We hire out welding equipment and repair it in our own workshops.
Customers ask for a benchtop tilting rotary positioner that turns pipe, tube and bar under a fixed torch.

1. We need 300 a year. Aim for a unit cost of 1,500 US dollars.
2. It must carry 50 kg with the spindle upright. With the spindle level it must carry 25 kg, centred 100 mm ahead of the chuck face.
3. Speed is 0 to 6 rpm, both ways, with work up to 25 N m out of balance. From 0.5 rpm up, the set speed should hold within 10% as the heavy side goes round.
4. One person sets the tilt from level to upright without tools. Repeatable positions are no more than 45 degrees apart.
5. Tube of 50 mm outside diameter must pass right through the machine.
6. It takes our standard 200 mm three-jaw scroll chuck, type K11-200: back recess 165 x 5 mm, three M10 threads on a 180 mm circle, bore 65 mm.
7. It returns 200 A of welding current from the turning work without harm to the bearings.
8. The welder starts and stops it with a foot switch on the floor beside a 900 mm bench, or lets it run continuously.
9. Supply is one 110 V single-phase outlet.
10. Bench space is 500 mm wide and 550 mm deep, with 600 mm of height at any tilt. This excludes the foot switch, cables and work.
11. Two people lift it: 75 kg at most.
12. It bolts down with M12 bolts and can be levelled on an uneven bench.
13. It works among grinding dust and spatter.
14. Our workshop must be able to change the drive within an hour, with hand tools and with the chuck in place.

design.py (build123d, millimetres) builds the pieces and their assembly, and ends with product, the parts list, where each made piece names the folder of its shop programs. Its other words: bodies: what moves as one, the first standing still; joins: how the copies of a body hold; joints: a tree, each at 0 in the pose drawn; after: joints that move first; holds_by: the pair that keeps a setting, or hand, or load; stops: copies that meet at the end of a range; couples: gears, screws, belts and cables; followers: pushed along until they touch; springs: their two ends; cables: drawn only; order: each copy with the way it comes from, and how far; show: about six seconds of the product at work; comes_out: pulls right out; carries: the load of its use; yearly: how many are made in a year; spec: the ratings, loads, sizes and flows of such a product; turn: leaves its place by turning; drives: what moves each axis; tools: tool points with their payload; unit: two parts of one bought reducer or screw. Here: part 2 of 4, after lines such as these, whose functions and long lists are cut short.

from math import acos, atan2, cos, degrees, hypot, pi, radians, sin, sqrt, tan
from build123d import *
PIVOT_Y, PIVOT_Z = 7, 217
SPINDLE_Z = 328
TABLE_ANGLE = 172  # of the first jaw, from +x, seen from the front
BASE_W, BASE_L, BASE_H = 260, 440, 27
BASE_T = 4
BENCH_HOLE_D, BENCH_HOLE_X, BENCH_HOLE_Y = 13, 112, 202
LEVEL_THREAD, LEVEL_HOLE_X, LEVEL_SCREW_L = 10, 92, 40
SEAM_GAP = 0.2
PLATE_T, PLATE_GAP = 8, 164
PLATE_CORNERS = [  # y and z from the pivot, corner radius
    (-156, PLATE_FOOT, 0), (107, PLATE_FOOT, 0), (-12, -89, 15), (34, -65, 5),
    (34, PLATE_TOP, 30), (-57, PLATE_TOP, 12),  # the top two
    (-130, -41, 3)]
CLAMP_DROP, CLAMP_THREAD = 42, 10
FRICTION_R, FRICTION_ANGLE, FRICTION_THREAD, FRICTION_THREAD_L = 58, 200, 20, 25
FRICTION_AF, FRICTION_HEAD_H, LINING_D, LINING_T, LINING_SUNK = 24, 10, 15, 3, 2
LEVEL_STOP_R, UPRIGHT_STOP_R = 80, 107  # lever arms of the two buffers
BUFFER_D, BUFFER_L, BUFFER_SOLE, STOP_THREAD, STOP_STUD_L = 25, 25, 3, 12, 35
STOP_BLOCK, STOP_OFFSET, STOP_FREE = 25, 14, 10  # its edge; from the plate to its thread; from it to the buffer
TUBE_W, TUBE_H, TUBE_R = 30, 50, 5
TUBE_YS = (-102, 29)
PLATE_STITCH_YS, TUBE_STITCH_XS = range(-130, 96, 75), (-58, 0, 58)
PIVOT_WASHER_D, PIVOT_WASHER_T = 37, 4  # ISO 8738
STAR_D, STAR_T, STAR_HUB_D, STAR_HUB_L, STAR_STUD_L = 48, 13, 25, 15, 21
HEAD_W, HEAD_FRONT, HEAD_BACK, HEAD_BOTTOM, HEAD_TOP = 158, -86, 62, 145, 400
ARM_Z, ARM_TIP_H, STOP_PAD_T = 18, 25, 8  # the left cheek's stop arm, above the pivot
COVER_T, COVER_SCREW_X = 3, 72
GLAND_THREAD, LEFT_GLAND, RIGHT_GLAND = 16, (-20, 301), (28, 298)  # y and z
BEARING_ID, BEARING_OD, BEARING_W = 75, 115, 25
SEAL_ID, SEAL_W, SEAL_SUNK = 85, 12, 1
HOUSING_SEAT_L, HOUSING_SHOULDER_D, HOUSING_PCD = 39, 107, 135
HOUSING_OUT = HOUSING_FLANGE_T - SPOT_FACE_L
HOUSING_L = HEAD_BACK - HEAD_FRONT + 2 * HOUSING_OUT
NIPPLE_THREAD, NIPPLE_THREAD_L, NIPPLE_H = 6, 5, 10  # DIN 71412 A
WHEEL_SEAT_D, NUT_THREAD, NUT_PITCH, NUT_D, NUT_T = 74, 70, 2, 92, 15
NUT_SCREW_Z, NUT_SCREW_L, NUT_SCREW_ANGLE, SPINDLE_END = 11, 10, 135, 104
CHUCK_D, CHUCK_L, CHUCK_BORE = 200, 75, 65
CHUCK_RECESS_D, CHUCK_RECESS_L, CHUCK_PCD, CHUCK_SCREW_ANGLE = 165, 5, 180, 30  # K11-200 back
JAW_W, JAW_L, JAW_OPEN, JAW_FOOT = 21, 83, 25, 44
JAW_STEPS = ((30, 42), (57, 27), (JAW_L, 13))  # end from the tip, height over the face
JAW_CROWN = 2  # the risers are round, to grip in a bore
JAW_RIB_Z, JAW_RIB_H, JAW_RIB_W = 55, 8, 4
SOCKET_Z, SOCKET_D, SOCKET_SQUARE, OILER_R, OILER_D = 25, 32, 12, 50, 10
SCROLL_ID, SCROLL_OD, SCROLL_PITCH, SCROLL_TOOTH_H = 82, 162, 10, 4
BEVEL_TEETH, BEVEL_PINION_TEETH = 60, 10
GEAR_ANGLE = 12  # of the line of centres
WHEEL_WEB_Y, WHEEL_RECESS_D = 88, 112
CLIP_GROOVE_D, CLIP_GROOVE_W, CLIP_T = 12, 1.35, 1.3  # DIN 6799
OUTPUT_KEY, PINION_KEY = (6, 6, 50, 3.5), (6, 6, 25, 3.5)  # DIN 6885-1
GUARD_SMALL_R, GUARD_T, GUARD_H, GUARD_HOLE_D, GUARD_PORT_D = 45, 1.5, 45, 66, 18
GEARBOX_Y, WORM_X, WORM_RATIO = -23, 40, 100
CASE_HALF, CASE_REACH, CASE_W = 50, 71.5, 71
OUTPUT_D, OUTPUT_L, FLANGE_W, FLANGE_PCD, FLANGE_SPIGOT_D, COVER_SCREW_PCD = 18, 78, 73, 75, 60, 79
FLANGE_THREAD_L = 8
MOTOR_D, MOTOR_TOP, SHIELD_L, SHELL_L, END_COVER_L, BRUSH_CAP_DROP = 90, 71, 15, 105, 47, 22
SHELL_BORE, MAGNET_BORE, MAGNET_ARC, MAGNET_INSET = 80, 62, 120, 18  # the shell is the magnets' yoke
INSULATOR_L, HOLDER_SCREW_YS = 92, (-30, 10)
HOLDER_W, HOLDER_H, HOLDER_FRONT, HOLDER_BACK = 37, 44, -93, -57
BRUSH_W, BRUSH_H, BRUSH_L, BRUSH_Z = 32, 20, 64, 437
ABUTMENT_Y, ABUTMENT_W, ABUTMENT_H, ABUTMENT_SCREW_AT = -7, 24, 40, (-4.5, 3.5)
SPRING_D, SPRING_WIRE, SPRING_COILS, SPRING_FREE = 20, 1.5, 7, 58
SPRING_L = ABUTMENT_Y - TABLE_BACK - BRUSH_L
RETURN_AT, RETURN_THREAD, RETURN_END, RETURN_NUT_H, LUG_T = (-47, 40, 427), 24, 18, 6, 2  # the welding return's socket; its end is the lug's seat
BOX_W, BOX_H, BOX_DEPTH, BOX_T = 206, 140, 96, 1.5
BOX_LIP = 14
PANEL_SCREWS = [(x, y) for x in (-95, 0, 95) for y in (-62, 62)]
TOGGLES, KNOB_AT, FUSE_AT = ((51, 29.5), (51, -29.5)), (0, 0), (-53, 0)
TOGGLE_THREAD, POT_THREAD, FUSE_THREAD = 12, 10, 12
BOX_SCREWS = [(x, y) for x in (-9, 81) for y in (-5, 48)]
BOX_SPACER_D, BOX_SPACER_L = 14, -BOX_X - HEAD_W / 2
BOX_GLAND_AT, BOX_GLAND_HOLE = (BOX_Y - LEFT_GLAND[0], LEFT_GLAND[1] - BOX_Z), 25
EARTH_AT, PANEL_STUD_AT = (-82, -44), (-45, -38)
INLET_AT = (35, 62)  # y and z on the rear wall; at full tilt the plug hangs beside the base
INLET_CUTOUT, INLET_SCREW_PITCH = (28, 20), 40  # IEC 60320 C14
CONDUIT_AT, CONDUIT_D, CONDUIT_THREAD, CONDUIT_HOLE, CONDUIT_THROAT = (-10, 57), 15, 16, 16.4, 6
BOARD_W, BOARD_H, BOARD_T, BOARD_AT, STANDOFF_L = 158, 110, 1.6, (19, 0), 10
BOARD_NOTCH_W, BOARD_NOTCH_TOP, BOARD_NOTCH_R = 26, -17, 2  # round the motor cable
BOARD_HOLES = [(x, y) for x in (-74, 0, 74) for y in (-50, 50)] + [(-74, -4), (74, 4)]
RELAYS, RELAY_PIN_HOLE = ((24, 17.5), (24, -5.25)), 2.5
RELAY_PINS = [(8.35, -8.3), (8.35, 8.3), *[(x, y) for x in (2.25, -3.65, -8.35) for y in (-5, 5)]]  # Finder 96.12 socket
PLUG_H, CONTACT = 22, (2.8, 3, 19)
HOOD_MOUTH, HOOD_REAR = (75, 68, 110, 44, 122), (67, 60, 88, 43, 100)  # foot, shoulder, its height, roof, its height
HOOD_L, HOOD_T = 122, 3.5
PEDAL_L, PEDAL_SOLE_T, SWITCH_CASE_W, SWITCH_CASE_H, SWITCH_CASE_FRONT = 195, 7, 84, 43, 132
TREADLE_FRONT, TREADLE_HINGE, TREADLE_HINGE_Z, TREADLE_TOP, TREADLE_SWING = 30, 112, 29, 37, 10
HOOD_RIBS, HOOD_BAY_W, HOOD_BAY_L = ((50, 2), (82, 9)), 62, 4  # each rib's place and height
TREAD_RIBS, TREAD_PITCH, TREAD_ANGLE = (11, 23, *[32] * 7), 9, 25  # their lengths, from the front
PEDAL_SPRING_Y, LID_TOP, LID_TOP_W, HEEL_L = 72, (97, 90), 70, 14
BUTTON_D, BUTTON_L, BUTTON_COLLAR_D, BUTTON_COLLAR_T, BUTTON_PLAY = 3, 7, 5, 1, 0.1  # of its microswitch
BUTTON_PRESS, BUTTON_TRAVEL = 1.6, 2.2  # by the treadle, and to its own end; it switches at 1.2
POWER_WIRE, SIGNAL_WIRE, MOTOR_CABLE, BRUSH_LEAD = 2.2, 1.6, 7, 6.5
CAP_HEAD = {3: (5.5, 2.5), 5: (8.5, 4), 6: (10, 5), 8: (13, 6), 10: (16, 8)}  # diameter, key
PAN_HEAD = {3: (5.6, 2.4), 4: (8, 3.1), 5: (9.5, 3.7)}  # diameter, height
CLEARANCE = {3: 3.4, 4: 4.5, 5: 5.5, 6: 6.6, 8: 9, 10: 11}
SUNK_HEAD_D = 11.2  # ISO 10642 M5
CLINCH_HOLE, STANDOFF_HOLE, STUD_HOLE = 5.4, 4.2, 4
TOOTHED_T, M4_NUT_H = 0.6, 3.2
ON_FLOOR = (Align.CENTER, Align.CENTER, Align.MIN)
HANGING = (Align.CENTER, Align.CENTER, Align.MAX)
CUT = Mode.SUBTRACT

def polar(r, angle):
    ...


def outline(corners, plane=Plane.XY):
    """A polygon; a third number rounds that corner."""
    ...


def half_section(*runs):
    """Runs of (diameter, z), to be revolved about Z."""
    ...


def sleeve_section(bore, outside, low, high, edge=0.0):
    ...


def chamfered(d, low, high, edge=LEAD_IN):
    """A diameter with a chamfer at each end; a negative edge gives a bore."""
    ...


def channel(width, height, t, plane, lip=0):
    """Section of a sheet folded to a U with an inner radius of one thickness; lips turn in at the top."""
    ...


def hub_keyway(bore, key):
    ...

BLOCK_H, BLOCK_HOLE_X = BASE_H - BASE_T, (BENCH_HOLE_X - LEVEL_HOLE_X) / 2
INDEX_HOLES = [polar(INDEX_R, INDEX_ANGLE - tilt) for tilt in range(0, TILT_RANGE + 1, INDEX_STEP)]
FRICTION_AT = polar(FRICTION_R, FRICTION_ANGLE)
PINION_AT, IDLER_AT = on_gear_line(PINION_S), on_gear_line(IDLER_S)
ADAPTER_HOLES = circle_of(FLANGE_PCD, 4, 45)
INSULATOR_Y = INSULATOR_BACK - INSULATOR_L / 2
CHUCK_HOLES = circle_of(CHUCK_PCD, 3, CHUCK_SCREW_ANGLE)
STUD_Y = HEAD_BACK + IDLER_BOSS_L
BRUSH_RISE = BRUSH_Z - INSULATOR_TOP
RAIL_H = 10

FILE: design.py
def make_brush_holder():
    """A die-cast guide on a rail; y as on the machine."""
    with BuildPart() as holder:
        with Locations((0, (HOLDER_FRONT + HOLDER_BACK) / 2, 0)):
            Box(HOLDER_W, HOLDER_BACK - HOLDER_FRONT, HOLDER_H, align=ON_FLOOR)
        fillet(holder.edges().group_by(Axis.Z)[-1], 0.8)
        with Locations((0, (HOLDER_BACK + ABUTMENT_Y) / 2, 0)):
            Box(ABUTMENT_W - 4, ABUTMENT_Y - HOLDER_BACK, RAIL_H, align=ON_FLOOR)
        with Locations((0, HOLDER_BACK, BRUSH_RISE)):
            Box(BRUSH_W + 0.2, 100, BRUSH_H + 0.2, mode=CUT)
        with Locations(*[(0, INSULATOR_Y + y, 0) for y in HOLDER_SCREW_YS]):
            Cylinder(2.5, RAIL_H - 0.5, align=ON_FLOOR, mode=CUT)
        with Locations((0, (HOLDER_FRONT + HOLDER_BACK) / 2, 0)):  # cored beside the screw
            with GridLocations(22, 0, 2, 1):
                Box(10, 28, 14, align=ON_FLOOR, mode=CUT)
    return holder.part


def make_spring_abutment():
    """A pressed channel that is screwed across the holder's rail."""
    with BuildPart() as abutment:
        extrude(outline([(-ABUTMENT_W / 2, -9), (-ABUTMENT_W / 2, 2, 2.5), (ABUTMENT_W / 2, 2, 2.5), (ABUTMENT_W / 2, -9),
                         (ABUTMENT_W / 2 - 2, -9), (ABUTMENT_W / 2 - 2, 0), (2 - ABUTMENT_W / 2, 0), (2 - ABUTMENT_W / 2, -9)]), ABUTMENT_H)
        with Locations((0, 0, BRUSH_RISE - SPRING_D / 2 + 3)):
            Box(ABUTMENT_W, 10, ABUTMENT_H, align=(Align.CENTER, Align.MAX, Align.MIN), mode=CUT)
        with BuildSketch(Plane.XZ):
            with Locations((0, BRUSH_RISE)):
                Circle(SPRING_D / 2 - SPRING_WIRE - 0.3)
        extrude(amount=3)
    return abutment.part


def make_brush():
    """Its face is at y = 0; a spigot at the back seats the spring."""
    with BuildPart() as brush:
        Box(BRUSH_W, BRUSH_L, BRUSH_H, align=(Align.CENTER, Align.MIN, Align.CENTER))
        chamfer(brush.edges().filter_by(Axis.Z).group_by(Axis.Y)[-1], 4.5)
        with BuildSketch(Plane.XZ.offset(-BRUSH_L)):
            Circle(SPRING_D / 2 - SPRING_WIRE - 0.3)
        extrude(amount=-4)
    return brush.part


def make_brush_spring():
    """It presses with 31 N, and follows 13 mm of wear."""
    with BuildPart() as spring:
        revolve(sleeve_section(SPRING_D - 2 * SPRING_WIRE, SPRING_D, 0, SPRING_L), Axis.Z)
    return spring.part


def make_return_lug():
    """Angled ring lug for M8; both leads end in its barrel."""
    with BuildPart() as lug:
        with BuildSketch(Plane.XY.offset(-LUG_T / 2)):
            with Locations((0, -4)):
                SlotOverall(15, 8)
        extrude(amount=11)
        with BuildSketch():
            with Locations((0, 10)):
                Circle(7.5)
                Circle(4.2, mode=CUT)
            with Locations((0, 2)):
                Rectangle(11, 6)
        extrude(amount=1, both=True)
    return lug.part


def make_socket_plate():
    """Stands on the top cover; z = 0 is its outer face, y runs down from the socket."""
    foot = RETURN_AT[2] - HEAD_TOP - COVER_T
    with BuildPart() as plate:
        extrude(outline([(-20, foot), (20, foot), (20, -20, 5), (-20, -20, 5)]), -COVER_T)
        Hole((RETURN_THREAD + 0.3) / 2)
    return plate.part


def make_return_socket():
    """Brass in an insulating body; z = 0 is the plate's outer face."""
    with BuildPart() as socket:
        revolve(half_section([(0, -RETURN_END), (14, -RETURN_END), (14, -12), (RETURN_THREAD, -12), (RETURN_THREAD, 0), (34, 0), (34, 5),
                              (30, 5), (30, 20), (13.5, 20), (13.5, 1), (0, 1)]), Axis.Z)
        with Locations((0, 0, -RETURN_END)):
            Cylinder(4, 16, align=ON_FLOOR, mode=CUT)
    return socket.part


# ---------------------------------------------------------------- control box
STANDOFFS = [(BOARD_AT[0] + x, BOARD_AT[1] + y) for x, y in BOARD_HOLES]
INLET_SCREWS = [(INLET_AT[0] + side * INLET_SCREW_PITCH / 2, INLET_AT[1]) for side in (-1, 1)]
BOX_WALL_SPAN, BOX_LIP_SPAN = BOX_H - 2 * BOX_T - 2 * SEAM_GAP, BOX_W - 4 * BOX_T


def make_control_box():
    with BuildPart() as box:
        extrude(channel(BOX_H, BOX_DEPTH, BOX_T, Plane.YZ, BOX_LIP), BOX_LIP_SPAN / 2, both=True)
        extrude(channel(BOX_W, BOX_DEPTH, BOX_T, Plane.XZ), BOX_H / 2 - 2 * BOX_T, both=True)
        with Locations((0, 0, 2 * BOX_T)):  # the walls run on to the welded corner seams
            with GridLocations(0, BOX_H - BOX_T, 1, 2):
                Box(BOX_W, BOX_T, BOX_DEPTH - 4 * BOX_T, align=ON_FLOOR)
            with GridLocations(BOX_W - BOX_T, 0, 2, 1):
                Box(BOX_T, BOX_WALL_SPAN, BOX_DEPTH - 2 * BOX_T, align=ON_FLOOR)
        with BuildSketch():
            for places, d in ((BOX_SCREWS, CLEARANCE[6]), (STANDOFFS, STANDOFF_HOLE), ([BOX_GLAND_AT], BOX_GLAND_HOLE),
                              ([EARTH_AT], STUD_HOLE)):
                with Locations(*places):
                    Circle(d / 2)
        extrude(amount=BOX_T, mode=CUT)
        with BuildSketch(Plane.XY.offset(BOX_DEPTH)):
            with Locations(*PANEL_SCREWS):
                Circle(CLINCH_HOLE / 2)
        extrude(amount=-BOX_T, mode=CUT)
        with BuildSketch(Plane.YZ.offset(-BOX_W / 2)):
            with Locations(INLET_AT):
                RectangleRounded(*INLET_CUTOUT, 2)
            with Locations(*INLET_SCREWS):
                Circle(CLEARANCE[3] / 2)
            with Locations(CONDUIT_AT):
                Circle(CONDUIT_HOLE / 2)
        extrude(amount=BOX_T, mode=CUT)
    return box.part


PANEL_HOLES = {"screws": (PANEL_SCREWS, CLEARANCE[4]), "toggle switches": (TOGGLES, TOGGLE_THREAD + 0.3),
               "potentiometer": ([KNOB_AT], POT_THREAD + 0.3), "fuse holder": ([FUSE_AT], FUSE_THREAD + 0.3)}


def make_panel():
    with BuildPart() as panel:
        with BuildSketch():
            RectangleRounded(BOX_W, BOX_H, 2)
            for places, d in PANEL_HOLES.values():
                with Locations(*places):
                    Circle(d / 2, mode=CUT)
        extrude(amount=BOX_T)
    return panel.part


def make_box_spacer():
    with BuildPart() as spacer:
        revolve(sleeve_section(CLEARANCE[6], BOX_SPACER_D, 0, BOX_SPACER_L), Axis.Z)
    return spacer.part


def board_outline():
    w, h, gland = BOARD_W / 2, BOARD_H / 2, BOX_GLAND_AT[0] - BOARD_AT[0]
    left, right = gland - BOARD_NOTCH_W / 2, gland + BOARD_NOTCH_W / 2
    return outline([(-w, -h), (left, -h), (left, BOARD_NOTCH_TOP, BOARD_NOTCH_R), (right, BOARD_NOTCH_TOP, BOARD_NOTCH_R), (right, -h),
                    (w, -h), (w, h), (-w, h)])


def make_drive_board():
    with BuildPart() as board:
        with BuildSketch():
            add(board_outline())
            with Locations(*BOARD_HOLES):
                Circle(1.6, mode=CUT)
            with Locations(*RELAYS), Locations(*RELAY_PINS):
                Circle(RELAY_PIN_HOLE / 2, mode=CUT)
        extrude(amount=BOARD_T)
    return board.part


def pole_xs(poles, pitch):
    return [(k - (poles - 1) / 2) * pitch for k in range(poles)]


def make_terminal(poles, pitch):
    """A keyed screw plug in its upright header; the wires enter from above."""
    with BuildPart() as terminal:
        Box(poles * pitch + 1.5, 8.6, 12, align=ON_FLOOR)
        extrude(outline([(-4, 12), (7.5, 12), (7.5, PLUG_H - 2), (5.5, PLUG_H), (-4, PLUG_H)], Plane.YZ), poles * pitch / 2, both=True)
        for x in pole_xs(poles, pitch):
            with Locations((x, 0, 0)):
                Box(*CONTACT[:2], PLUG_H, align=ON_FLOOR, mode=CUT)
            with Locations(Location((x, 7.5, 16.5), (90, 0, 0))):
                Cylinder(1.8, 3, mode=CUT)
    return terminal.part


def make_terminal_contact():
    """The pin of the header and the clamp of the plug, as one."""
    with BuildPart() as contact:
        Box(*CONTACT, align=ON_FLOOR)
    return contact.part


def make_relay_socket():
    with BuildPart() as socket:
        Box(29.5, 21.5, 11, align=ON_FLOOR)
    return socket.part


def make_relay():
    with BuildPart() as relay:
        with Locations((0, 0, 11)):
            Box(28, 21, 35, align=ON_FLOOR)
        fillet(relay.edges().group_by(Axis.Z)[-1], 1.5)
    return relay.part


TOGGLE_TAG_Z, TOGGLE_TAG_PITCH, TOGGLE_SWING, TOGGLE_PIVOT_Z = -26, 10, 14, 7


def make_toggle():
    """z = 0 is the panel's inner face."""
    with BuildPart() as toggle:
        Box(15, 29, 18, align=HANGING)
        revolve(half_section([(0, 0), (TOGGLE_THREAD, 0), (TOGGLE_THREAD, 9), (8.2, 9), (8.2, TOGGLE_PIVOT_Z - 4.1),
                              (0, TOGGLE_PIVOT_Z - 4.1)]), Axis.Z)
        with Locations((0, 0, TOGGLE_TAG_Z)):
            with GridLocations(0, TOGGLE_TAG_PITCH, 1, 3):
                Box(6.3, 0.8, -18 - TOGGLE_TAG_Z, align=ON_FLOOR)
    return toggle.part


def make_toggle_lever():
    with BuildPart() as lever:
        Sphere(4.05)
        Cylinder(2.5, 8, align=ON_FLOOR)
        revolve(outline([(0, 6.5), (4, 6.5), (4.3, 21, 3.5), (0, 21)], Plane.XZ), Axis.Z)
    return lever.part


def make_toggle_boot():
    """The sealing nut, on the panel's outer face."""
    with BuildPart() as boot:
        revolve(outline([(TOGGLE_THREAD / 2, 0), (9.5, 0), (9.5, 1.2), (10.5, 1.2, 0.5), (10.5, 6, 1.8), (8.6, 6), (8.4, 9, 1), (7.2, 9),
                         (7, 11, 0.8), (TOGGLE_THREAD / 2, 11)], Plane.XZ), Axis.Z)
    return boot.part


POT_TAGS = [(x, -16, -10) for x in (-7, 0, 7)]


def make_potentiometer():
    with BuildPart() as pot:
        Cylinder(12, 12, align=HANGING)
        revolve(sleeve_section(6.05, POT_THREAD, 0, 7.5), Axis.Z)
        with Locations(*POT_TAGS):
            Box(3, 8, 0.8, align=(Align.CENTER, Align.MIN, Align.CENTER))
    return pot.part


def make_pot_shaft():
    with BuildPart() as shaft:
        with Locations((0, 0, 0.05)):
            Cylinder(3, 19, align=ON_FLOOR)
    return shaft.part


KNOB_Z, KNOB_H, KNOB_CAP_D, POINTER_ANGLE = 6.8, 15.5, 18, -67.5


def make_speed_knob():
    with BuildPart() as knob:
        revolve(outline([(3, 1.2), (7, 1.2), (7, 0), (13.3, 0), (13.3, 3), (12.6, 3.6), (12, KNOB_H, 1), (KNOB_CAP_D / 2, KNOB_H),
                         (KNOB_CAP_D / 2, KNOB_H - 1), (0, KNOB_H - 1), (0, 12.5), (3, 12.5)], Plane.XZ), Axis.Z)
        with BuildSketch(Plane.XY.offset(3.6)):
            with PolarLocations(17.2, 8):
                Circle(6)
        extrude(amount=KNOB_H, mode=CUT)
        with Locations(Rot(0, 0, POINTER_ANGLE) * Pos(KNOB_CAP_D / 2, 0, KNOB_H)):  # the engraved pointer
            Box(4, 0.8, 0.8, align=(Align.MIN, Align.CENTER, Align.CENTER), mode=CUT)
    return knob.part


def make_knob_cap():
    with BuildPart() as cap:
        with Locations((0, 0, KNOB_H)):
            Cylinder(KNOB_CAP_D / 2, 1, align=HANGING)
    return cap.part


FUSE_TIP, FUSE_RING = (0, 0, -34), (0, -5, -26)


def make_fuse_holder():
    """z = 0 is the panel's outer face."""
    with BuildPart() as holder:
        revolve(outline([(0, -28), (4, -28), (4, -11), (FUSE_THREAD / 2, -11), (FUSE_THREAD / 2, 0), (7.8, 0), (7.8, 3, 1), (6.8, 3),
                         (6.4, 11.5, 1), (0, 11.5)], Plane.XZ), Axis.Z)
        with Locations((0, 0, 11.5)):
            Box(1.2, 7, 2, mode=CUT)
            Box(7, 1.2, 2, mode=CUT)
        with Locations(FUSE_TIP):
            Box(4, 0.8, 6, align=ON_FLOOR)
        with Locations(FUSE_RING):
            Box(4, 0.8, 16, align=ON_FLOOR)
    return holder.part


INLET_TAGS = {"live": (-7, -3), "neutral": (7, -3), "earth": (0, 4)}
INLET_TAG_Z = -38


def make_mains_inlet():
    """z = 0 is the wall's outer face."""
    with BuildPart() as inlet:
        with BuildSketch():
            RectangleRounded(INLET_SCREW_PITCH + 10, 23, 5)
            with GridLocations(INLET_SCREW_PITCH, 0, 2, 1):
                Circle(CLEARANCE[3] / 2, mode=CUT)
        extrude(amount=3)
        with BuildSketch():
            RectangleRounded(INLET_CUTOUT[0] - 0.5, INLET_CUTOUT[1] - 0.5, 2)
        extrude(amount=-30)
        extrude(outline([(-12, -8), (12, -8), (12, 3), (7, 8), (-7, 8), (-12, 3)], Plane.XY.offset(3)), -17, mode=CUT)
        with Locations(*[(x, y, -14) for x, y in INLET_TAGS.values()]):
            Box(2, 4, 14, align=ON_FLOOR)
        with Locations(*[(x, y, INLET_TAG_Z) for x, y in INLET_TAGS.values()]):
            Box(4.8, 0.8, 8, align=ON_FLOOR)
    return inlet.part


FITTING_L = 22


def make_conduit_fitting():
    with BuildPart() as fitting:
        revolve(half_section([(CONDUIT_THROAT, -8), (CONDUIT_THREAD, -8), (CONDUIT_THREAD, 0), (21, 0), (21, FITTING_L - 2),
                              (19, FITTING_L), (CONDUIT_D + 0.2, FITTING_L), (CONDUIT_D + 0.2, 4), (CONDUIT_THROAT, 4)]), Axis.Z)
        with BuildSketch():
            RegularPolygon(11, 6, major_radius=False)
            Circle(9, mode=CUT)
        extrude(amount=5)
    return fitting.part


TAG_T = 0.8


def make_earth_tag():
    with BuildPart() as tag:
        with BuildSketch():
            Circle(4.5)
            Rectangle(5, 14, align=(Align.CENTER, Align.MIN))
            Circle(2.15, mode=CUT)
        extrude(amount=TAG_T)
        with Locations((0, 11, 0)):
            Box(7, 6, 4, align=ON_FLOOR)
    return tag.part


# ---------------------------------------------------------------- gear motor; z is the output, y runs up the worm
WORM_PLANE = Plane(origin=(WORM_X, 0, 0), x_dir=(1, 0, 0), z_dir=(0, -1, 0))  # z runs down to the motor
WORM_AXIS = Axis(WORM_PLANE.origin, WORM_PLANE.z_dir)
POCKET_Z, WORM_R, WORM_WHEEL_R = 22, 9, 30.8


def about_worm(corners):
    """(radius, distance down the worm), to be revolved about it."""
    return outline([(WORM_X + c[0], -c[1], *c[2:]) for c in corners])


def star_flange():
    with BuildSketch() as star:
        Circle(44)
        with PolarLocations(52, 8, 22.5):
            Circle(15, mode=CUT)
        with PolarLocations(COVER_SCREW_PCD / 2, 4):
            Circle(7)
        with PolarLocations(FLANGE_PCD / 2, 4, 45):
            Circle(6.8)
    return star.sketch


def make_gearbox_case():
    middle, length = (CASE_REACH - CASE_HALF) / 2, CASE_REACH + CASE_HALF
    with BuildPart() as case:
        with BuildSketch():  # the frame, with a foot at each corner
            with Locations((middle, 0)):
                RectangleRounded(length, 2 * CASE_HALF, 4)
            with Locations((middle, -CASE_HALF), (middle, CASE_HALF)):
                Rectangle(length - 50, 3, mode=CUT)
            with Locations((-CASE_HALF, 0), (CASE_REACH, 0)):
                Rectangle(5, 2 * CASE_HALF - 50, mode=CUT)
        extrude(amount=CASE_W / 2, both=True)
        with Locations((middle, 0, 0)):
            with Locations((0, 0, POCKET_Z), Location((0, 0, -POCKET_Z), (180, 0, 0))):  # side pockets
                Box(length - 12, 2 * CASE_HALF - 13, CASE_W, align=ON_FLOOR, mode=CUT)
            with Locations((0, CASE_HALF, 0), (0, -CASE_HALF, 0)):  # waist between the two frames
                Box(length + 2, 9, 2 * POCKET_Z + 4, mode=CUT)
        with Locations((CASE_REACH, 0, 0), (-CASE_HALF, 0, 0)):
            with Locations(*[(0, 0, z) for z in range(-18, 19, 9)]):  # cooling ribs
                Box(10, 2 * CASE_HALF, 6, mode=CUT)
        revolve(about_worm([(0, -CASE_HALF), (24.5, -CASE_HALF), (24.5, MOTOR_TOP - 8), (MOTOR_D / 2, MOTOR_TOP - 8, 1.5),
                            (MOTOR_D / 2, MOTOR_TOP), (0, MOTOR_TOP)]), WORM_AXIS)
        Cylinder(41, 2 * POCKET_Z + 14)
        extrude(star_flange(), -FLANGE_W / 2)
        Cylinder(FLANGE_SPIGOT_D / 2 - 0.02, OUTPUT_L / 2, align=HANGING)
        with Locations((WORM_X + 9, 0, 0)):  # rib along the worm
            Box(4, 2 * CASE_HALF - 13, 2 * POCKET_Z + 16)
        Box(3, 2 * CASE_HALF - 3, 2 * POCKET_Z + 4)  # a rib across the waist, above and below
        with Locations(*[Location((21, CASE_HALF - 6.5, z), (90, 0, 0)) for z in (-29, 29)]):  # bosses under the top rails
            Cylinder(4.5, 5, align=ON_FLOOR)
        revolve(half_section([(0, -OUTPUT_L), (30.1, -OUTPUT_L), (30.1, -28), (55, -28), (55, -15), (68, -15), (68, CASE_W), (0, CASE_W)]),
                Axis.Z, mode=CUT)
        extrude(Plane.XY.offset(POCKET_Z + 7) * star_flange(), 10, mode=CUT)
        revolve(about_worm([(0, -60), (20, -60), (20, -32), (12, -32), (12, 32), (21, 32), (21, 44), (13, 44), (13, MOTOR_TOP),
                            (0, MOTOR_TOP)]), WORM_AXIS, mode=CUT)
        with Locations(*[(x, y, -FLANGE_W / 2) for x, y in ADAPTER_HOLES]):
            Cylinder(3, FLANGE_THREAD_L, align=ON_FLOOR, mode=CUT)
        for x, turn in ((CASE_REACH, 90), (-CASE_HALF, 90)):  # foot holes
            with Locations(*[Location((x, y, z), (0, turn, 0)) for y in (-35, 35) for z in (-30, 30)]):
                Cylinder(3.25, 14, mode=CUT)
        with Locations(*[Location((x, y, z), (90, 0, 0)) for x in (-35, 55) for y in (-CASE_HALF, CASE_HALF) for z in (-30, 30)]):
            Cylinder(3.25, 14, mode=CUT)
    return case.part


def make_gearbox_cover():
    seat = POCKET_Z + 7
    with BuildPart() as cover:
        extrude(Plane.XY.offset(seat) * star_flange(), FLANGE_W / 2 - seat)
        revolve(half_section([(55, 15), (68, 15), (68, seat + 1), (FLANGE_SPIGOT_D, seat + 1), (FLANGE_SPIGOT_D, OUTPUT_L / 2),
                              (55, OUTPUT_L / 2)]), Axis.Z)
        revolve(half_section([(0, 0), (55, 0), (55, 28), (30.1, 28), (30.1, FLANGE_W / 2), (55, FLANGE_W / 2), (55, OUTPUT_L),
                              (0, OUTPUT_L)]), Axis.Z, mode=CUT)
        with Locations((0, 0, FLANGE_W / 2)):
            with PolarLocations(COVER_SCREW_PCD / 2, 4):
                Cylinder(5, 10, mode=CUT)
            with Locations(*ADAPTER_HOLES):
                Cylinder(3, 14, mode=CUT)
            with PolarLocations(33.2, 8, 22.5):  # cored between the bosses
                Box(3.5, 13, 8, mode=CUT)
    return cover.part


def make_unit_screw_head(d):
    across, key = CAP_HEAD[d]
    with BuildPart() as head:
        Cylinder(across / 2, d, align=ON_FLOOR)
        chamfer(head.edges().group_by(Axis.Z)[-1], 0.4)
        extrude(hex_socket(key, d), -0.6 * d, mode=CUT)
    return head.part


def make_sealing_cap():
    with BuildPart() as cap:
        revolve(about_worm([(0, -CASE_HALF - 0.5), (20, -CASE_HALF - 0.5, 0.5), (20, -44), (18, -44), (18, -48), (0, -48)]), WORM_AXIS)
    return cap.part


def make_worm_wheel():
    """Bronze rim on the hollow output shaft; about its own axis."""
    with BuildPart() as wheel:
        revolve(half_section([(OUTPUT_D, -OUTPUT_L / 2), (30, -OUTPUT_L / 2), (30, -15), (37, -15), (37, -8), (2 * WORM_WHEEL_R, -8),
                              (2 * WORM_WHEEL_R, 8), (37, 8), (37, 15), (30, 15), (30, OUTPUT_L / 2), (OUTPUT_D, OUTPUT_L / 2)]), Axis.Z)
        extrude(hub_keyway(OUTPUT_D, OUTPUT_KEY), OUTPUT_L / 2, both=True, mode=CUT)
    return wheel.part


def make_worm():
    """Its thread is."""
    with BuildPart() as worm:
        revolve(about_worm([(0, -44), (8.5, -44), (8.5, -32), (10.5, -32), (10.5, -26), (6, -26), (6, -16), (WORM_R, -16), (WORM_R, 16),
                            (6, 16), (6, 26), (11.5, 26), (11.5, 32), (10, 32), (10, MOTOR_TOP - 2), (5.5, MOTOR_TOP - 2), (5.5, 45),
                            (0, 45)]), WORM_AXIS)
        with Locations((WORM_X + 5, -57, 0)):
            Box(4, 22, 4, mode=CUT)
    return worm.part


SHELL_TOP = MOTOR_TOP + SHIELD_L
SHELL_END = SHELL_TOP + SHELL_L
MOTOR_END = SHELL_END + END_COVER_L
MOTOR_EXIT_ANGLE, MOTOR_EXIT_R = 135, MOTOR_D / 2 + 6


def make_motor_shield():
    with BuildPart() as shield:
        revolve(about_worm([(7.6, MOTOR_TOP), (MOTOR_D / 2, MOTOR_TOP), (MOTOR_D / 2, SHELL_TOP), (40, SHELL_TOP), (40, MOTOR_TOP + 5),
                            (20, MOTOR_TOP + 5), (20, SHELL_TOP), (17.5, SHELL_TOP), (17.5, MOTOR_TOP + 4),
                            (7.6, MOTOR_TOP + 4)]), WORM_AXIS)
    return shield.part


def make_motor_shell():
    with BuildPart() as shell:
        revolve(about_worm([(SHELL_BORE / 2, SHELL_TOP), (MOTOR_D / 2, SHELL_TOP), (MOTOR_D / 2, SHELL_END), (SHELL_BORE / 2, SHELL_END)]),
                WORM_AXIS)
    return shell.part


def make_motor_magnet():
    inner, outer, top, end = MAGNET_BORE / 2, SHELL_BORE / 2, SHELL_TOP + MAGNET_INSET, SHELL_END - MAGNET_INSET
    with BuildPart() as magnet:
        revolve(about_worm([(inner, top), (outer, top), (outer, end), (inner, end)]), WORM_AXIS, MAGNET_ARC)
    return magnet.part

def make_motor_end_cover():
    brush_y = -SHELL_END - BRUSH_CAP_DROP
    with BuildPart() as cover:
        revolve(about_worm([(0, SHELL_END), (MOTOR_D / 2, SHELL_END), (MOTOR_D / 2, MOTOR_END, 4), (0, MOTOR_END)]), WORM_AXIS)
        with BuildSketch():  # the pads of the two brushes
            with Locations((WORM_X, brush_y - 3)):
                Circle(16)
                Rectangle(32, BRUSH_CAP_DROP + 1, align=(Align.CENTER, Align.MIN))
        extrude(amount=MOTOR_D / 2 + 1, both=True)
        with Locations((WORM_X, brush_y, 0)):
            Cylinder(9, MOTOR_D + 8)
            with Locations(Rot(0, MOTOR_EXIT_ANGLE + 90, 0)):  # cable grommet
                Cylinder(6.5, MOTOR_EXIT_R, align=ON_FLOOR)
                Cylinder(MOTOR_CABLE / 2, MOTOR_EXIT_R, align=ON_FLOOR, mode=CUT)
            with Locations((0, 0, MOTOR_D / 2 + 4), (0, 0, -MOTOR_D / 2 - 4)):
                Box(1.6, 12, 3, rotation=(0, 0, 20), mode=CUT)
        revolve(about_worm([(0, SHELL_END), (41, SHELL_END), (41, MOTOR_END - 14), (16, MOTOR_END - 14), (16, MOTOR_END - 3),
                            (0, MOTOR_END - 3)]), WORM_AXIS, mode=CUT)
    return cover.part


def make_motor_brush():
    with BuildPart() as brush:
        with Locations((WORM_X, -SHELL_END - BRUSH_CAP_DROP, 14.05)):
            Box(6, 10, 26.85, align=ON_FLOOR)
    return brush.part


def make_armature():
    with BuildPart() as armature:
        revolve(about_worm([(0, 46), (5.5, 46), (5.5, MOTOR_TOP), (7.5, MOTOR_TOP), (7.5, SHELL_TOP), (10, SHELL_TOP), (10, SHELL_TOP + 4),
                            (26, SHELL_TOP + 4, 6), (26, SHELL_TOP + 18), (30.4, SHELL_TOP + 18), (30.4, SHELL_END - 18),
                            (26, SHELL_END - 18), (26, SHELL_END, 6), (10, SHELL_END), (10, SHELL_END + 10), (14, SHELL_END + 10),
                            (14, SHELL_END + 30), (8, SHELL_END + 30), (8, MOTOR_END - 13), (6, MOTOR_END - 13),
                            (6, MOTOR_END - 4), (0, MOTOR_END - 4)]), WORM_AXIS)
        with Locations((WORM_X + 5, -57, 0)):
            Box(3.6, 20, 4)
    return armature.part


# ---------------------------------------------------------------- chuck; z = 0 is its back, the first jaw lies on +x
SCROLL_FACE = JAW_FOOT - 0.3
SCROLL_BACK = SOCKET_Z + 12.5


def make_chuck_body():
    with BuildPart() as body:
        revolve(half_section([(CHUCK_BORE, CHUCK_RECESS_L), (CHUCK_RECESS_D, CHUCK_RECESS_L), (CHUCK_RECESS_D, 0)],
                             chamfered(CHUCK_D, 0, CHUCK_L, 1), chamfered(CHUCK_BORE, 0, CHUCK_L, -0.7)[:1:-1]), Axis.Z)
        revolve(sleeve_section(SCROLL_ID - 0.1, SCROLL_OD + 1, CHUCK_RECESS_L, SCROLL_FACE + SCROLL_TOOTH_H + 0.1), Axis.Z, mode=CUT)
        for turn in (0, 120, 240):
            with BuildSketch(Plane.YZ.rotated((0, 0, turn))):  # guide slot
                with Locations((0, JAW_FOOT - 0.05)):
                    Rectangle(JAW_W + 0.06, CHUCK_L, align=(Align.CENTER, Align.MIN))
                with Locations((-JAW_W / 2, JAW_RIB_Z), (JAW_W / 2, JAW_RIB_Z)):
                    Rectangle(2 * JAW_RIB_W, JAW_RIB_H, align=(Align.CENTER, Align.MIN), mode=CUT)
            extrude(amount=CHUCK_D, mode=CUT)
            with Locations(Rot(0, 0, turn + 60) * Pos(0, 0, SOCKET_Z) * Rot(0, 90, 0)):
                with Locations((0, 0, SCROLL_OD / 2 - 3)):
                    Cylinder(SOCKET_D / 2, 30, align=ON_FLOOR, mode=CUT)
                with Locations((0, 0, CHUCK_BORE / 2 + 2)):
                    Cylinder(5.03, 10, align=ON_FLOOR, mode=CUT)
        with Locations(*CHUCK_HOLES):
            Cylinder(5, 20, align=ON_FLOOR, mode=CUT)
        with Locations((*polar(OILER_R, -60), CHUCK_L)):
            Cylinder(OILER_D / 2, 8, align=HANGING, mode=CUT)
    return body.part


def scroll_radius(angle):
    """Middle of the spiral ridge."""
    return SCROLL_ID / 2 + 3 + SCROLL_PITCH * angle / 360


def make_scroll():
    ridge, last = SCROLL_PITCH * 0.42, 1215
    with BuildPart() as scroll:
        revolve(sleeve_section(SCROLL_ID, SCROLL_OD, SCROLL_BACK, SCROLL_FACE), Axis.Z)
        with BuildSketch(Plane.XY.offset(SCROLL_FACE)):
            with BuildLine():
                ends = []
                for side in (-ridge / 2, ridge / 2):
                    for start in range(0, last, 45):
                        ThreePointArc(*[polar(scroll_radius(a) + side, a) for a in (start, start + 22.5, start + 45)])
                    ends.append([polar(scroll_radius(a) + side, a) for a in (0, last)])
                for inner, outer in zip(*ends):
                    Line(inner, outer)
            make_face()
        extrude(amount=SCROLL_TOOTH_H)
        with BuildSketch(Plane.XY.offset(SCROLL_BACK)):  # bevel teeth
            with PolarLocations(SCROLL_OD / 2 - 11, BEVEL_TEETH, 180 / BEVEL_TEETH):
                Rectangle(16, 2.4)
        extrude(amount=-2.6, taper=20)
    return scroll.part


def make_chuck_pinion():
    """z runs outward from the chuck's axis."""
    rim, cone = CHUCK_D / 2 - 1.5, SCROLL_OD / 2 - 3
    with BuildPart() as pinion:
        revolve(half_section([(0, CHUCK_BORE / 2 + 2.05), (10, CHUCK_BORE / 2 + 2.05), (10, cone - 20), (18.5, cone - 16),
                              (18.5, cone + 0.05), (SOCKET_D - 0.1, cone + 0.05), (SOCKET_D - 0.1, rim - 2), (SOCKET_D - 3, rim - 2),
                              (SOCKET_D - 5, rim), (0, rim)]), Axis.Z)
        with BuildSketch(Plane.XY.offset(cone - 16)):
            with PolarLocations(10.3, BEVEL_PINION_TEETH):
                Trapezoid(2.6, 3.2, 72, rotation=-90)
        extrude(amount=16.05)
        with Locations((0, 0, rim)):
            Box(SOCKET_SQUARE, SOCKET_SQUARE, 14, align=HANGING, mode=CUT)
    return pinion.part


def make_jaw(number):
    """x = 0 is its tip; each jaw's teeth lie a third of a pitch further out."""
    with BuildPart() as jaw:
        for end, height in JAW_STEPS:
            with BuildSketch(Plane.XY.offset(JAW_FOOT)):
                with BuildLine():
                    Polyline((end - JAW_CROWN, JAW_W / 2), (5.5, JAW_W / 2), (0, 3.4), (0, -3.4), (5.5, -JAW_W / 2),
                             (end - JAW_CROWN, -JAW_W / 2))
                    ThreePointArc((end - JAW_CROWN, -JAW_W / 2), (end, 0), (end - JAW_CROWN, JAW_W / 2))
                make_face()
            extrude(amount=CHUCK_L + height - JAW_FOOT)
        with Locations(*[(0, y, JAW_RIB_Z - 0.03) for y in (-JAW_W / 2, JAW_W / 2)]):
            Box(2 * JAW_L, 2 * JAW_RIB_W + 0.1, JAW_RIB_H + 0.06, align=ON_FLOOR, mode=CUT)
        with BuildSketch(Plane.XZ):
            for (end, _), (_, tread) in zip(JAW_STEPS, JAW_STEPS[1:]):  # relief at the root of each step
                with Locations((end - 1, CHUCK_L + tread + 1)):
                    SlotOverall(5, 2.6)
            with Locations(*[(0, CHUCK_L + z) for z in range(3, 40, 6)]):  # serrated grip
                Rectangle(3, 3, rotation=45)
        extrude(amount=JAW_W, both=True, mode=CUT)
        with BuildSketch(Plane.XY.offset(JAW_FOOT)):
            with Locations(*[(scroll_radius(120 * number + 360 * k) - JAW_OPEN, 0) for k in range(-2, 7)]):
                Rectangle(SCROLL_PITCH * 0.72, JAW_W)
        extrude(amount=SCROLL_TOOTH_H, mode=CUT)
    return jaw.part


def make_chuck_cover():
    """Closes the scroll's chamber."""
    with BuildPart() as cover:
        revolve(sleeve_section(SCROLL_ID - 0.1, SCROLL_OD + 1, CHUCK_RECESS_L, CHUCK_RECESS_L + 4), Axis.Z)
    return cover.part


def make_oiler():
    with BuildPart() as oiler:
        revolve(half_section([(0, -8), (OILER_D, -8), (OILER_D, 0), (4.5, 0), (3.6, -1), (0, -0.2)]), Axis.Z)
    return oiler.part


# ---------------------------------------------------------------- foot switch
def hood_section(sizes, y, wall=0.0):
    foot, shoulder, shoulder_z, roof, roof_z = sizes
    half = [(foot - wall, -wall), (shoulder - wall, shoulder_z - 0.7 * wall), (roof - 0.3 * wall, roof_z - wall)]
    return outline(half + [(-x, z) for x, z in half[::-1]], Plane.XZ.offset(-y))


def make_pedal_hood():
    with BuildPart() as hood:
        loft([hood_section(HOOD_MOUTH, 0), hood_section(HOOD_REAR, HOOD_L)])
        loft([hood_section(HOOD_MOUTH, 0, HOOD_T), hood_section(HOOD_REAR, HOOD_L - HOOD_T, HOOD_T)], mode=CUT)
        heel = [(-59, 0), (59, 0), (57, 49), (34, 57), (-34, 57), (-57, 49)]  # the rear wall steps back beside the hinge
        extrude(outline([(1.06 * x, 1.06 * z) for x, z in heel], Plane.XZ.offset(-HOOD_L)), -HEEL_L)
        extrude(outline(heel, Plane.XZ.offset(HOOD_T - HOOD_L)), -HEEL_L, mode=CUT)
        with Locations((0, HOOD_L, 0)):
            Box(SWITCH_CASE_W, 4 * HEEL_L, SWITCH_CASE_H, align=ON_FLOOR, mode=CUT)
        for y, rib in HOOD_RIBS:  # stiffening ribs
            foot, shoulder, height = [a + (b - a) * y / HOOD_L for a, b in zip(HOOD_MOUTH[:3], HOOD_REAR)]
            for side in (-1, 1):
                extrude(outline([(side * (foot - 2), 0), (side * (foot - HOOD_T - rib), 0), (side * (shoulder - HOOD_T - rib), height - 2),
                                 (side * (shoulder - 2), height - 2)], Plane.XZ.offset(-y)), 2, both=True)
        lid = [[(-SWITCH_CASE_W / 2, SWITCH_CASE_H), (SWITCH_CASE_W / 2, SWITCH_CASE_H), (LID_TOP_W / 2, top, 5), (-LID_TOP_W / 2, top, 5)]
               for top in LID_TOP]
        loft([outline(corners, Plane.XZ.offset(-y)) for corners, y in zip(lid, (HOOD_L - 2, PEDAL_L))])  # the lid of the switch case
        bay = [(SWITCH_CASE_W / 2, SWITCH_CASE_H), (SWITCH_CASE_W / 2, 52), (HOOD_BAY_W / 2, 57), (HOOD_BAY_W / 2, LID_TOP[1] + 3)]
        extrude(outline(bay + [(-x, z) for x, z in bay[::-1]], Plane.XZ.offset(HOOD_T - HOOD_L)), -HOOD_BAY_L, mode=CUT)  # room for the toe
        with Locations((0, HOOD_L + 16, LID_TOP[1] - 1)), GridLocations(LID_TOP_W, 0, 2, 1):  # a notch at each side
            Cylinder(12, 12, align=ON_FLOOR, mode=CUT)
        with Locations((0, (SWITCH_CASE_FRONT + PEDAL_L) / 2, SWITCH_CASE_H)):
            Box(SWITCH_CASE_W - 18, PEDAL_L - SWITCH_CASE_FRONT - 8, 44, align=ON_FLOOR, mode=CUT)
    return hood.part


TREADLE_UNDER = TREADLE_HINGE_Z + 4
FINGER_END, FINGER_Z, DOWN_STOP_Y = 146, (23, 27), 98
PEDAL_ENTRY = Pos(SWITCH_CASE_W / 2 - 2, 172, 19) * Rot(0, 0, 35) * Rot(0, 90, 0)  # z points out


def make_pedal_base():
    case_y, case_l = (SWITCH_CASE_FRONT + PEDAL_L) / 2, PEDAL_L - SWITCH_CASE_FRONT
    swing = radians(TREADLE_SWING)
    with BuildPart() as base:
        half = [(40, 6, 5), (49, 100, 20), (49, SWITCH_CASE_FRONT, 0), (SWITCH_CASE_W / 2, SWITCH_CASE_FRONT, 0),
                (SWITCH_CASE_W / 2, PEDAL_L, 5)]
        extrude(outline(half + [(-x, y, r) for x, y, r in half[::-1]]), PEDAL_SOLE_T)
        with BuildSketch():
            with Locations((0, case_y)):
                RectangleRounded(SWITCH_CASE_W, case_l, 5)
        extrude(amount=SWITCH_CASE_H)
        with Locations(PEDAL_ENTRY):
            Cylinder(10, 22)
            Cylinder(CONDUIT_D / 2 + 0.1, 14, align=ON_FLOOR, mode=CUT)
            Cylinder(CONDUIT_THROAT / 2, 14, align=HANGING, mode=CUT)
        with Locations((0, case_y, PEDAL_SOLE_T)):
            Box(SWITCH_CASE_W - 14, case_l - 10, SWITCH_CASE_H, align=ON_FLOOR, mode=CUT)
        with BuildSketch(Plane.YZ):  # hinge lugs
            with Locations((TREADLE_HINGE, TREADLE_HINGE_Z)):
                Circle(3.8)
                Rectangle(7.6, TREADLE_HINGE_Z - 1, align=(Align.CENTER, Align.MAX))
        extrude(amount=40, both=True)
        with Locations((0, TREADLE_HINGE, PEDAL_SOLE_T)):
            Box(60, 12, 40, align=ON_FLOOR, mode=CUT)
        with Locations(Location((0, TREADLE_HINGE, TREADLE_HINGE_Z), (0, 90, 0))):
            Cylinder(2.55, 100, mode=CUT)
        with Locations((0, SWITCH_CASE_FRONT, FINGER_Z[0])):  # the treadle's finger rests on this window's sill
            Box(12, 14, 10, align=ON_FLOOR, mode=CUT)
        with Locations((0, PEDAL_SPRING_Y, 0)):
            Cylinder(6.3, PEDAL_SOLE_T + 3, align=ON_FLOOR)
        with Locations((-22, DOWN_STOP_Y + 4, 0), (22, DOWN_STOP_Y + 4, 0)):
            Cylinder(4, TREADLE_HINGE_Z + 4 / cos(swing) - (TREADLE_HINGE - DOWN_STOP_Y) * tan(swing), align=ON_FLOOR)
    return base.part


def make_treadle():
    with BuildPart() as treadle:
        with BuildSketch(Plane.XY.offset(TREADLE_UNDER - 3)):
            add(outline([(-39, TREADLE_FRONT, 4), (39, TREADLE_FRONT, 4), (47, TREADLE_HINGE + 5, 2), (-47, TREADLE_HINGE + 5, 2)]))
            with Locations((0, TREADLE_FRONT - 3)):
                Circle(10, mode=CUT)
        extrude(amount=TREADLE_TOP - TREADLE_UNDER + 3)
        fillet(treadle.edges().group_by(Axis.Z)[-1], 1.2)
        hollow = [(35, TREADLE_FRONT + 10), (40.1, TREADLE_HINGE - 14), (40.1, TREADLE_HINGE + 6)]
        extrude(outline(hollow + [(-x, y) for x, y in hollow[::-1]], Plane.XY.offset(TREADLE_UNDER)), -4, mode=CUT)
        with Locations((0, TREADLE_HINGE, TREADLE_HINGE_Z)):
            Cylinder(2.5, 90, rotation=(0, 90, 0))
            with GridLocations(85.2, 0, 2, 1):
                Cylinder(5, 5, rotation=(0, 90, 0))
        finger = [(TREADLE_HINGE - 12, TREADLE_UNDER), (TREADLE_HINGE - 4, FINGER_Z[0]), (FINGER_END, FINGER_Z[0]),
                  (FINGER_END, FINGER_Z[1]), (TREADLE_HINGE + 12, FINGER_Z[1]), (TREADLE_HINGE + 4, TREADLE_UNDER)]
        extrude(outline(finger, Plane.YZ), 4, both=True)
        with Locations((0, PEDAL_SPRING_Y, TREADLE_UNDER)):
            Cylinder(2.5, 14, align=HANGING)
        with BuildSketch(Plane.XY.offset(TREADLE_TOP)):  # herringbone tread
            for k, length in enumerate(TREAD_RIBS):
                for side, outer_end in ((-1, Align.MIN), (1, Align.MAX)):
                    with Locations(Pos(side * 34, TREADLE_FRONT + 10 + TREAD_PITCH * k) * Rot(0, 0, side * TREAD_ANGLE)):
                        SlotOverall(length, 2.4, align=(outer_end, Align.CENTER))
        extrude(amount=0.8)
    return treadle.part


PEDAL_SPRING_L = TREADLE_UNDER - PEDAL_SOLE_T


def make_treadle_spring():
    with BuildPart() as spring:
        with BuildLine() as coil:
            Helix(pitch=(PEDAL_SPRING_L - 1.7) / 3, height=PEDAL_SPRING_L - 1.7, radius=7.5, center=(0, 0, 0.85))
        with BuildSketch(Plane(coil.line @ 0, z_dir=coil.line % 0)):
            Circle(0.8)
        sweep(is_frenet=True)
    return spring.part


PEDAL_TAGS = [(5, 160, 53), (5, 160, 41)]
FINGER_RAISED = (TREADLE_HINGE_Z + (FINGER_Z[1] - TREADLE_HINGE_Z) * cos(radians(TREADLE_SWING))
                 + (FINGER_END - TREADLE_HINGE) * sin(radians(TREADLE_SWING)))
BUTTON = Pos(0, FINGER_END - 1, FINGER_RAISED - BUTTON_PRESS)


def make_pedal_switch():
    """A microswitch on the case's front wall; the treadle's finger rises against its button."""
    with BuildPart() as switch:
        with Locations((0, SWITCH_CASE_FRONT + 5, 36)):
            Box(10, 16, 22, align=(Align.CENTER, Align.MIN, Align.MIN))
        with Locations(BUTTON):
            Cylinder((BUTTON_D + BUTTON_PLAY) / 2, BUTTON_L, align=ON_FLOOR, mode=CUT)
            with Locations((0, 0, BUTTON_L)):
                Cylinder((BUTTON_COLLAR_D + BUTTON_PLAY) / 2, BUTTON_COLLAR_T + BUTTON_TRAVEL, align=ON_FLOOR, mode=CUT)
        with Locations(*PEDAL_TAGS):
            Box(4.8, 8, 0.8, align=(Align.MAX, Align.MAX, Align.CENTER))
    return switch.part


def make_pedal_button():
    """The microswitch's plunger, which its snap blade returns."""
    with BuildPart() as button:
        Cylinder(BUTTON_D / 2, BUTTON_L, align=ON_FLOOR)
        with Locations((0, 0, BUTTON_L)):
            Cylinder(BUTTON_COLLAR_D / 2, BUTTON_COLLAR_T, align=ON_FLOOR)
    return button.part


# ---------------------------------------------------------------- standard parts
def shank(d, length):
    tip = min(0.12 * d, 0.6)
    return [(0, -length), (d - 2 * tip, -length), (d, tip - length), (d, 0)]


def hex_socket(key, z):
    with BuildSketch(Plane.XY.offset(z)) as sketch:
        RegularPolygon(key / 2, 6, major_radius=False)
    return sketch.sketch


def make_cap_screw(d, length):
    head, key = CAP_HEAD[d]
    with BuildPart() as screw:
        revolve(half_section(shank(d, length), [(head, 0), (head, 0.9 * d), (head - 0.18 * d, d), (0, d)]), Axis.Z)
        extrude(hex_socket(key, d), -0.55 * d, mode=CUT)
    return screw.part


def make_pan_screw(d, length):
    head, height = PAN_HEAD[d]
    with BuildPart() as screw:
        revolve(half_section(shank(d, length), [(head, 0), (head, 0.45 * height), (0.6 * head, height), (0, height)]), Axis.Z)
        with Locations((0, 0, height)):
            Box(d, 0.22 * d, height, mode=CUT)
            Box(0.22 * d, d, height, mode=CUT)
    return screw.part


def make_button_screw(length):
    """ISO 7380 M6."""
    with BuildPart() as screw:
        revolve(half_section(shank(6, length), [(10.5, 0), (10.5, 0.5), (9.5, 1.3), (4.6, 3.3), (0, 3.3)]), Axis.Z)
        extrude(hex_socket(4, 3.3), -2.1, mode=CUT)
    return screw.part


def make_sunk_screw(length):
    with BuildPart() as screw:
        revolve(half_section(shank(5, length)[:3], [(5, (5 - SUNK_HEAD_D) / 2), (SUNK_HEAD_D, 0), (0, 0)]), Axis.Z)
        extrude(hex_socket(3, 0), -2.2, mode=CUT)
    return screw.part


def make_ring(bore, outside, height):
    with BuildPart() as ring:
        revolve(sleeve_section(bore, outside, 0, height), Axis.Z)
    return ring.part


def make_nut(d, across, height):
    with BuildPart() as nut:
        extrude(hex_socket(across, 0), height)
        Hole(d / 2)
    return nut.part


def make_locking_nut():
    """ISO 7040 M5."""
    with BuildPart() as nut:
        extrude(hex_socket(8, 0), 4.7)
        Cylinder(3.6, 6.2, align=ON_FLOOR)
        Hole(2.5)
    return nut.part


def make_toothed_washer(d, outside):
    with BuildPart() as washer:
        with BuildSketch():
            Circle(outside / 2)
            Circle(d / 2 + 0.2, mode=CUT)
            with PolarLocations(outside / 2, 8):
                Rectangle(2, 0.8, mode=CUT)
        extrude(amount=TOOTHED_T)
    return washer.part


def make_clinch_nut():
    with BuildPart() as nut:
        revolve(half_section([(4, -0.9), (CLINCH_HOLE, -0.9), (CLINCH_HOLE, 0), (7.9, 0), (7.9, 2), (4, 2)]), Axis.Z)
    return nut.part


def make_earth_stud(length):
    with BuildPart() as stud:
        revolve(half_section([(0, 0), (4, 0), (4, length - 0.5), (3.1, length), (0, length)]), Axis.Z)
    return stud.part


def make_pillar():
    with BuildPart() as pillar:
        extrude(hex_socket(8, 0), GUARD_H)
        revolve(half_section(shank(5, 8), [(0, 0)]), Axis.Z)
        with Locations((0, 0, GUARD_H)):
            Cylinder(2.5, 12, align=HANGING, mode=CUT)
    return pillar.part


GLAND_D = 21.2


def make_gland():
    with BuildPart() as gland:
        revolve(half_section([(8, -8), (GLAND_THREAD, -8), (GLAND_THREAD, 0), (15.2, 0), (15.2, 5.5), (GLAND_D, 5.5), (GLAND_D, 19),
                              (15.2, 25), (8, 25)]), Axis.Z)
        with BuildSketch():
            RegularPolygon(9.5, 6, major_radius=False)
            Circle(4, mode=CUT)
        extrude(amount=3.5)
    return gland.part


def make_grommet():
    """Stretched over the gland, it keeps grinding dust out of the box."""
    with BuildPart() as grommet:
        revolve(sleeve_section(GLAND_D, BOX_GLAND_HOLE + 4, -BOX_T, 2 * BOX_T), Axis.Z)
        revolve(sleeve_section(BOX_GLAND_HOLE, BOX_GLAND_HOLE + 6, 0, BOX_T), Axis.Z, mode=CUT)
    return grommet.part


def make_key(key):
    """Lies along z, with its underside on x = 0."""
    with BuildPart() as part:
        with BuildSketch(Plane.YZ):
            with Locations((0, key[2] / 2)):
                SlotOverall(key[2], key[0], rotation=90)
        extrude(amount=key[1])
        chamfer(part.edges().group_by(Axis.X)[-1], 0.4)
    return part.part


def make_e_clip():
    with BuildPart() as clip:
        with BuildSketch():
            Circle(11.5)
            Circle(CLIP_GROOVE_D / 2, mode=CUT)
            Rectangle(12, 10.5, align=(Align.MIN, Align.CENTER), mode=CUT)
        extrude(amount=CLIP_T)
    return clip.part


def make_bearing_cone():
    """Inner ring with its rollers; the wide end is at z = 0."""
    with BuildPart() as cone:
        revolve(half_section([(BEARING_ID, 0), (93, 0), (93, 5), (91, 5), (85, 22), (87, 22), (87, BEARING_W),
                              (BEARING_ID, BEARING_W)]), Axis.Z)
        with PolarLocations(48.6, 24):
            with Locations(Location((0, 0, 13.5), (0, -12.7, 0))):
                Cone(5.1, 4.5, 15)
    return cone.part


def make_bearing_cup():
    with BuildPart() as cup:
        revolve(half_section([(110.9, 6), (BEARING_OD, 6), (BEARING_OD, BEARING_W), (100.7, BEARING_W)]), Axis.Z)
    return cup.part


def make_lip_seal():
    with BuildPart() as seal:
        revolve(half_section([(SEAL_ID + 3, 0), (BEARING_OD, 0), (BEARING_OD, SEAL_W), (BEARING_OD - 5, SEAL_W), (BEARING_OD - 5, 2.5),
                              (SEAL_ID + 8, 2.5), (SEAL_ID + 7, 10), (SEAL_ID + 3, 10), (SEAL_ID, 8), (SEAL_ID, 7),
                              (SEAL_ID + 3, 4)]), Axis.Z)
    return seal.part


NUT_SCREW = Rot(0, 0, NUT_SCREW_ANGLE) * Pos(NUT_THREAD / 2, 0, NUT_SCREW_Z) * Rot(0, 90, 0)


def make_lock_nut():
    """It sets the bearings' preload at 18 N m; its own screw locks it at any angle, with no tab washer."""
    with BuildPart() as nut:
        revolve(half_section([(NUT_THREAD, 0), (85, 0), (NUT_D, 2), (NUT_D, NUT_T), (NUT_THREAD, NUT_T)]), Axis.Z)
        with PolarLocations(NUT_D / 2, 4):
            Box(7, 8, 2 * NUT_T, mode=CUT)
        with Locations(NUT_SCREW):
            Cylinder(3, NUT_D - NUT_THREAD + 2, mode=CUT)
    return nut.part


def make_locking_screw():
    with BuildPart() as screw:
        Cylinder(3, NUT_SCREW_L, align=ON_FLOOR)
        extrude(hex_socket(3, NUT_SCREW_L), -3.5, mode=CUT)
    return screw.part


def make_grease_nipple():
    with BuildPart() as nipple:
        revolve(half_section(shank(NIPPLE_THREAD, NIPPLE_THREAD_L), [(4.5, 3), (4.5, 5.5), (6.5, 7), (6.5, 8), (4, NIPPLE_H), (0, NIPPLE_H)]),
                Axis.Z)
        extrude(hex_socket(7, 0), 3)
        Hole(1)
    return nipple.part


# ---------------------------------------------------------------- places
FORWARD, BACKWARD, FLIP = Rot(90, 0, 0), Rot(-90, 0, 0), Rot(180, 0, 0)  # a piece's z to -y, to +y, and over
RIGHTWARD = Plane.YZ.location
LEFTWARD = RIGHTWARD * Rot(0, 180, 0)


def on_pivot(x, at=(0, 0)):
    return Pos(x, PIVOT_Y + at[0], PIVOT_Z + at[1])


def on_spindle(y, at=(0, 0)):
    return Pos(at[0], y, SPINDLE_Z + at[1])


def geared(y, at=(0, 0), turn=GEAR_ANGLE):
    """z points back; x lies at that angle, seen from the front."""
    return on_spindle(y, at) * BACKWARD * Rot(0, 0, -turn)


def spot(place, *point):
    return list((place * Pos(*point)).position)


def way(place, *direction):
    return list((place * Pos(*direction)).position - place.position)


PLATE_OUT, CHEEK_OUT = PLATE_GAP / 2 + PLATE_T, HEAD_W / 2
PIVOT_HEAD_X = PLATE_OUT + PIVOT_WASHER_T


def in_corner(at, a, b):
    """The place of a bead between two faces that look along a and b."""
    return Plane(origin=at, x_dir=a, z_dir=Vector(a).cross(Vector(b))).location


TUBE_FRONTS = [y - TUBE_W / 2 for y in TUBE_YS]
LONG_BEADS = {  # by the piece that they lie on
    "Base-1": [in_corner((side * PLATE_OUT, y, BASE_H), (side, 0, 0), (0, 0, 1)) for side in (-1, 1) for y in PLATE_STITCH_YS]
    + [in_corner((x, y, BASE_H), (0, -1, 0), (0, 0, 1)) for y in TUBE_FRONTS for x in TUBE_STITCH_XS],
    **{plate: [in_corner((side * PLATE_GAP / 2, y, BASE_H + TUBE_H / 2), (-side, 0, 0), (0, -1, 0)) for y in TUBE_FRONTS]
       for side, plate in ((-1, "Left plate-1"), (1, "Right plate-1"))}}
SHORT_BEADS = {
    "Base-1": [in_corner((side * (PLATE_OUT - PLATE_T / 2), PIVOT_Y + PLATE_CORNERS[0][0], BASE_H), (0, -1, 0), (0, 0, 1))
               for side in (-1, 1)],
    **{plate: [in_corner((side * PLATE_GAP / 2, y, BASE_H + TUBE_H), (-side, 0, 0), (0, 0, 1)) for y in TUBE_YS]
       for side, plate in ((-1, "Left plate-1"), (1, "Right plate-1"))}}
CORNER_BEADS = [Pos(x * (BASE_W / 2 - 2 * BASE_T), y * (BASE_L / 2 - 2 * BASE_T), BASE_H) * Rot(0, 0, 90 * k)
                for k, (x, y) in enumerate(((1, 1), (-1, 1), (-1, -1), (1, -1)))]
BLOCKS = [Pos(x * (BENCH_HOLE_X - BLOCK_HOLE_X), y * BENCH_HOLE_Y) * Rot(0, 0, 90 - 90 * x) for x in (-1, 1) for y in (-1, 1)]
LEVEL_SCREWS = [Pos(x * LEVEL_HOLE_X, y * BENCH_HOLE_Y, LEVEL_SCREW_L) for x in (-1, 1) for y in (-1, 1)]  # their tips on the bench
PIN = on_pivot(-PLATE_OUT, INDEX_HOLES[0]) * LEFTWARD
STAR = on_pivot(-CHEEK_OUT - STAR_STUD_L, (0, -CLAMP_DROP)) * LEFTWARD * Rot(0, 0, -3)
SIDES = ((-1, LEFTWARD), (1, RIGHTWARD))
FRICTION = on_pivot(CHEEK_OUT + LINING_T - LINING_SUNK + FRICTION_THREAD_L, FRICTION_AT) * RIGHTWARD * FLIP
STOP_X, STOP_PAD_Z = STOP_OFFSET - PLATE_GAP / 2, ARM_Z - STOP_PAD_T
BUFFERS = (on_pivot(STOP_X, (-LEVEL_STOP_R, HEAD_BOTTOM - PIVOT_Z)), on_pivot(STOP_X, (STOP_PAD_Z, -UPRIGHT_STOP_R)) * BACKWARD)
STOP_SCREWS = [place * Pos(0, 0, -BUFFER_L - BUFFER_SOLE) for place in BUFFERS]
STOP_BLOCKS = [place * Pos(0, 0, -STOP_FREE) for place in STOP_SCREWS]
HOUSING = on_spindle(HEAD_FRONT - HOUSING_OUT) * BACKWARD
HOUSING_ENDS = (HOUSING, HOUSING * Pos(0, 0, HOUSING_L) * FLIP)
BEARINGS = [end * Pos(0, 0, HOUSING_SEAT_L - BEARING_W) for end in HOUSING_ENDS]
# both lips point back, so that surplus grease lifts the rear one and goes into the gear guard
SEALS = [HOUSING * Pos(0, 0, z) for z in (SEAL_SUNK, HOUSING_L - SEAL_SUNK - SEAL_W)]
LOCK_NUT, IDLER_STUD = geared(WHEEL_WEB_Y, turn=TABLE_ANGLE), geared(STUD_Y, IDLER_AT)
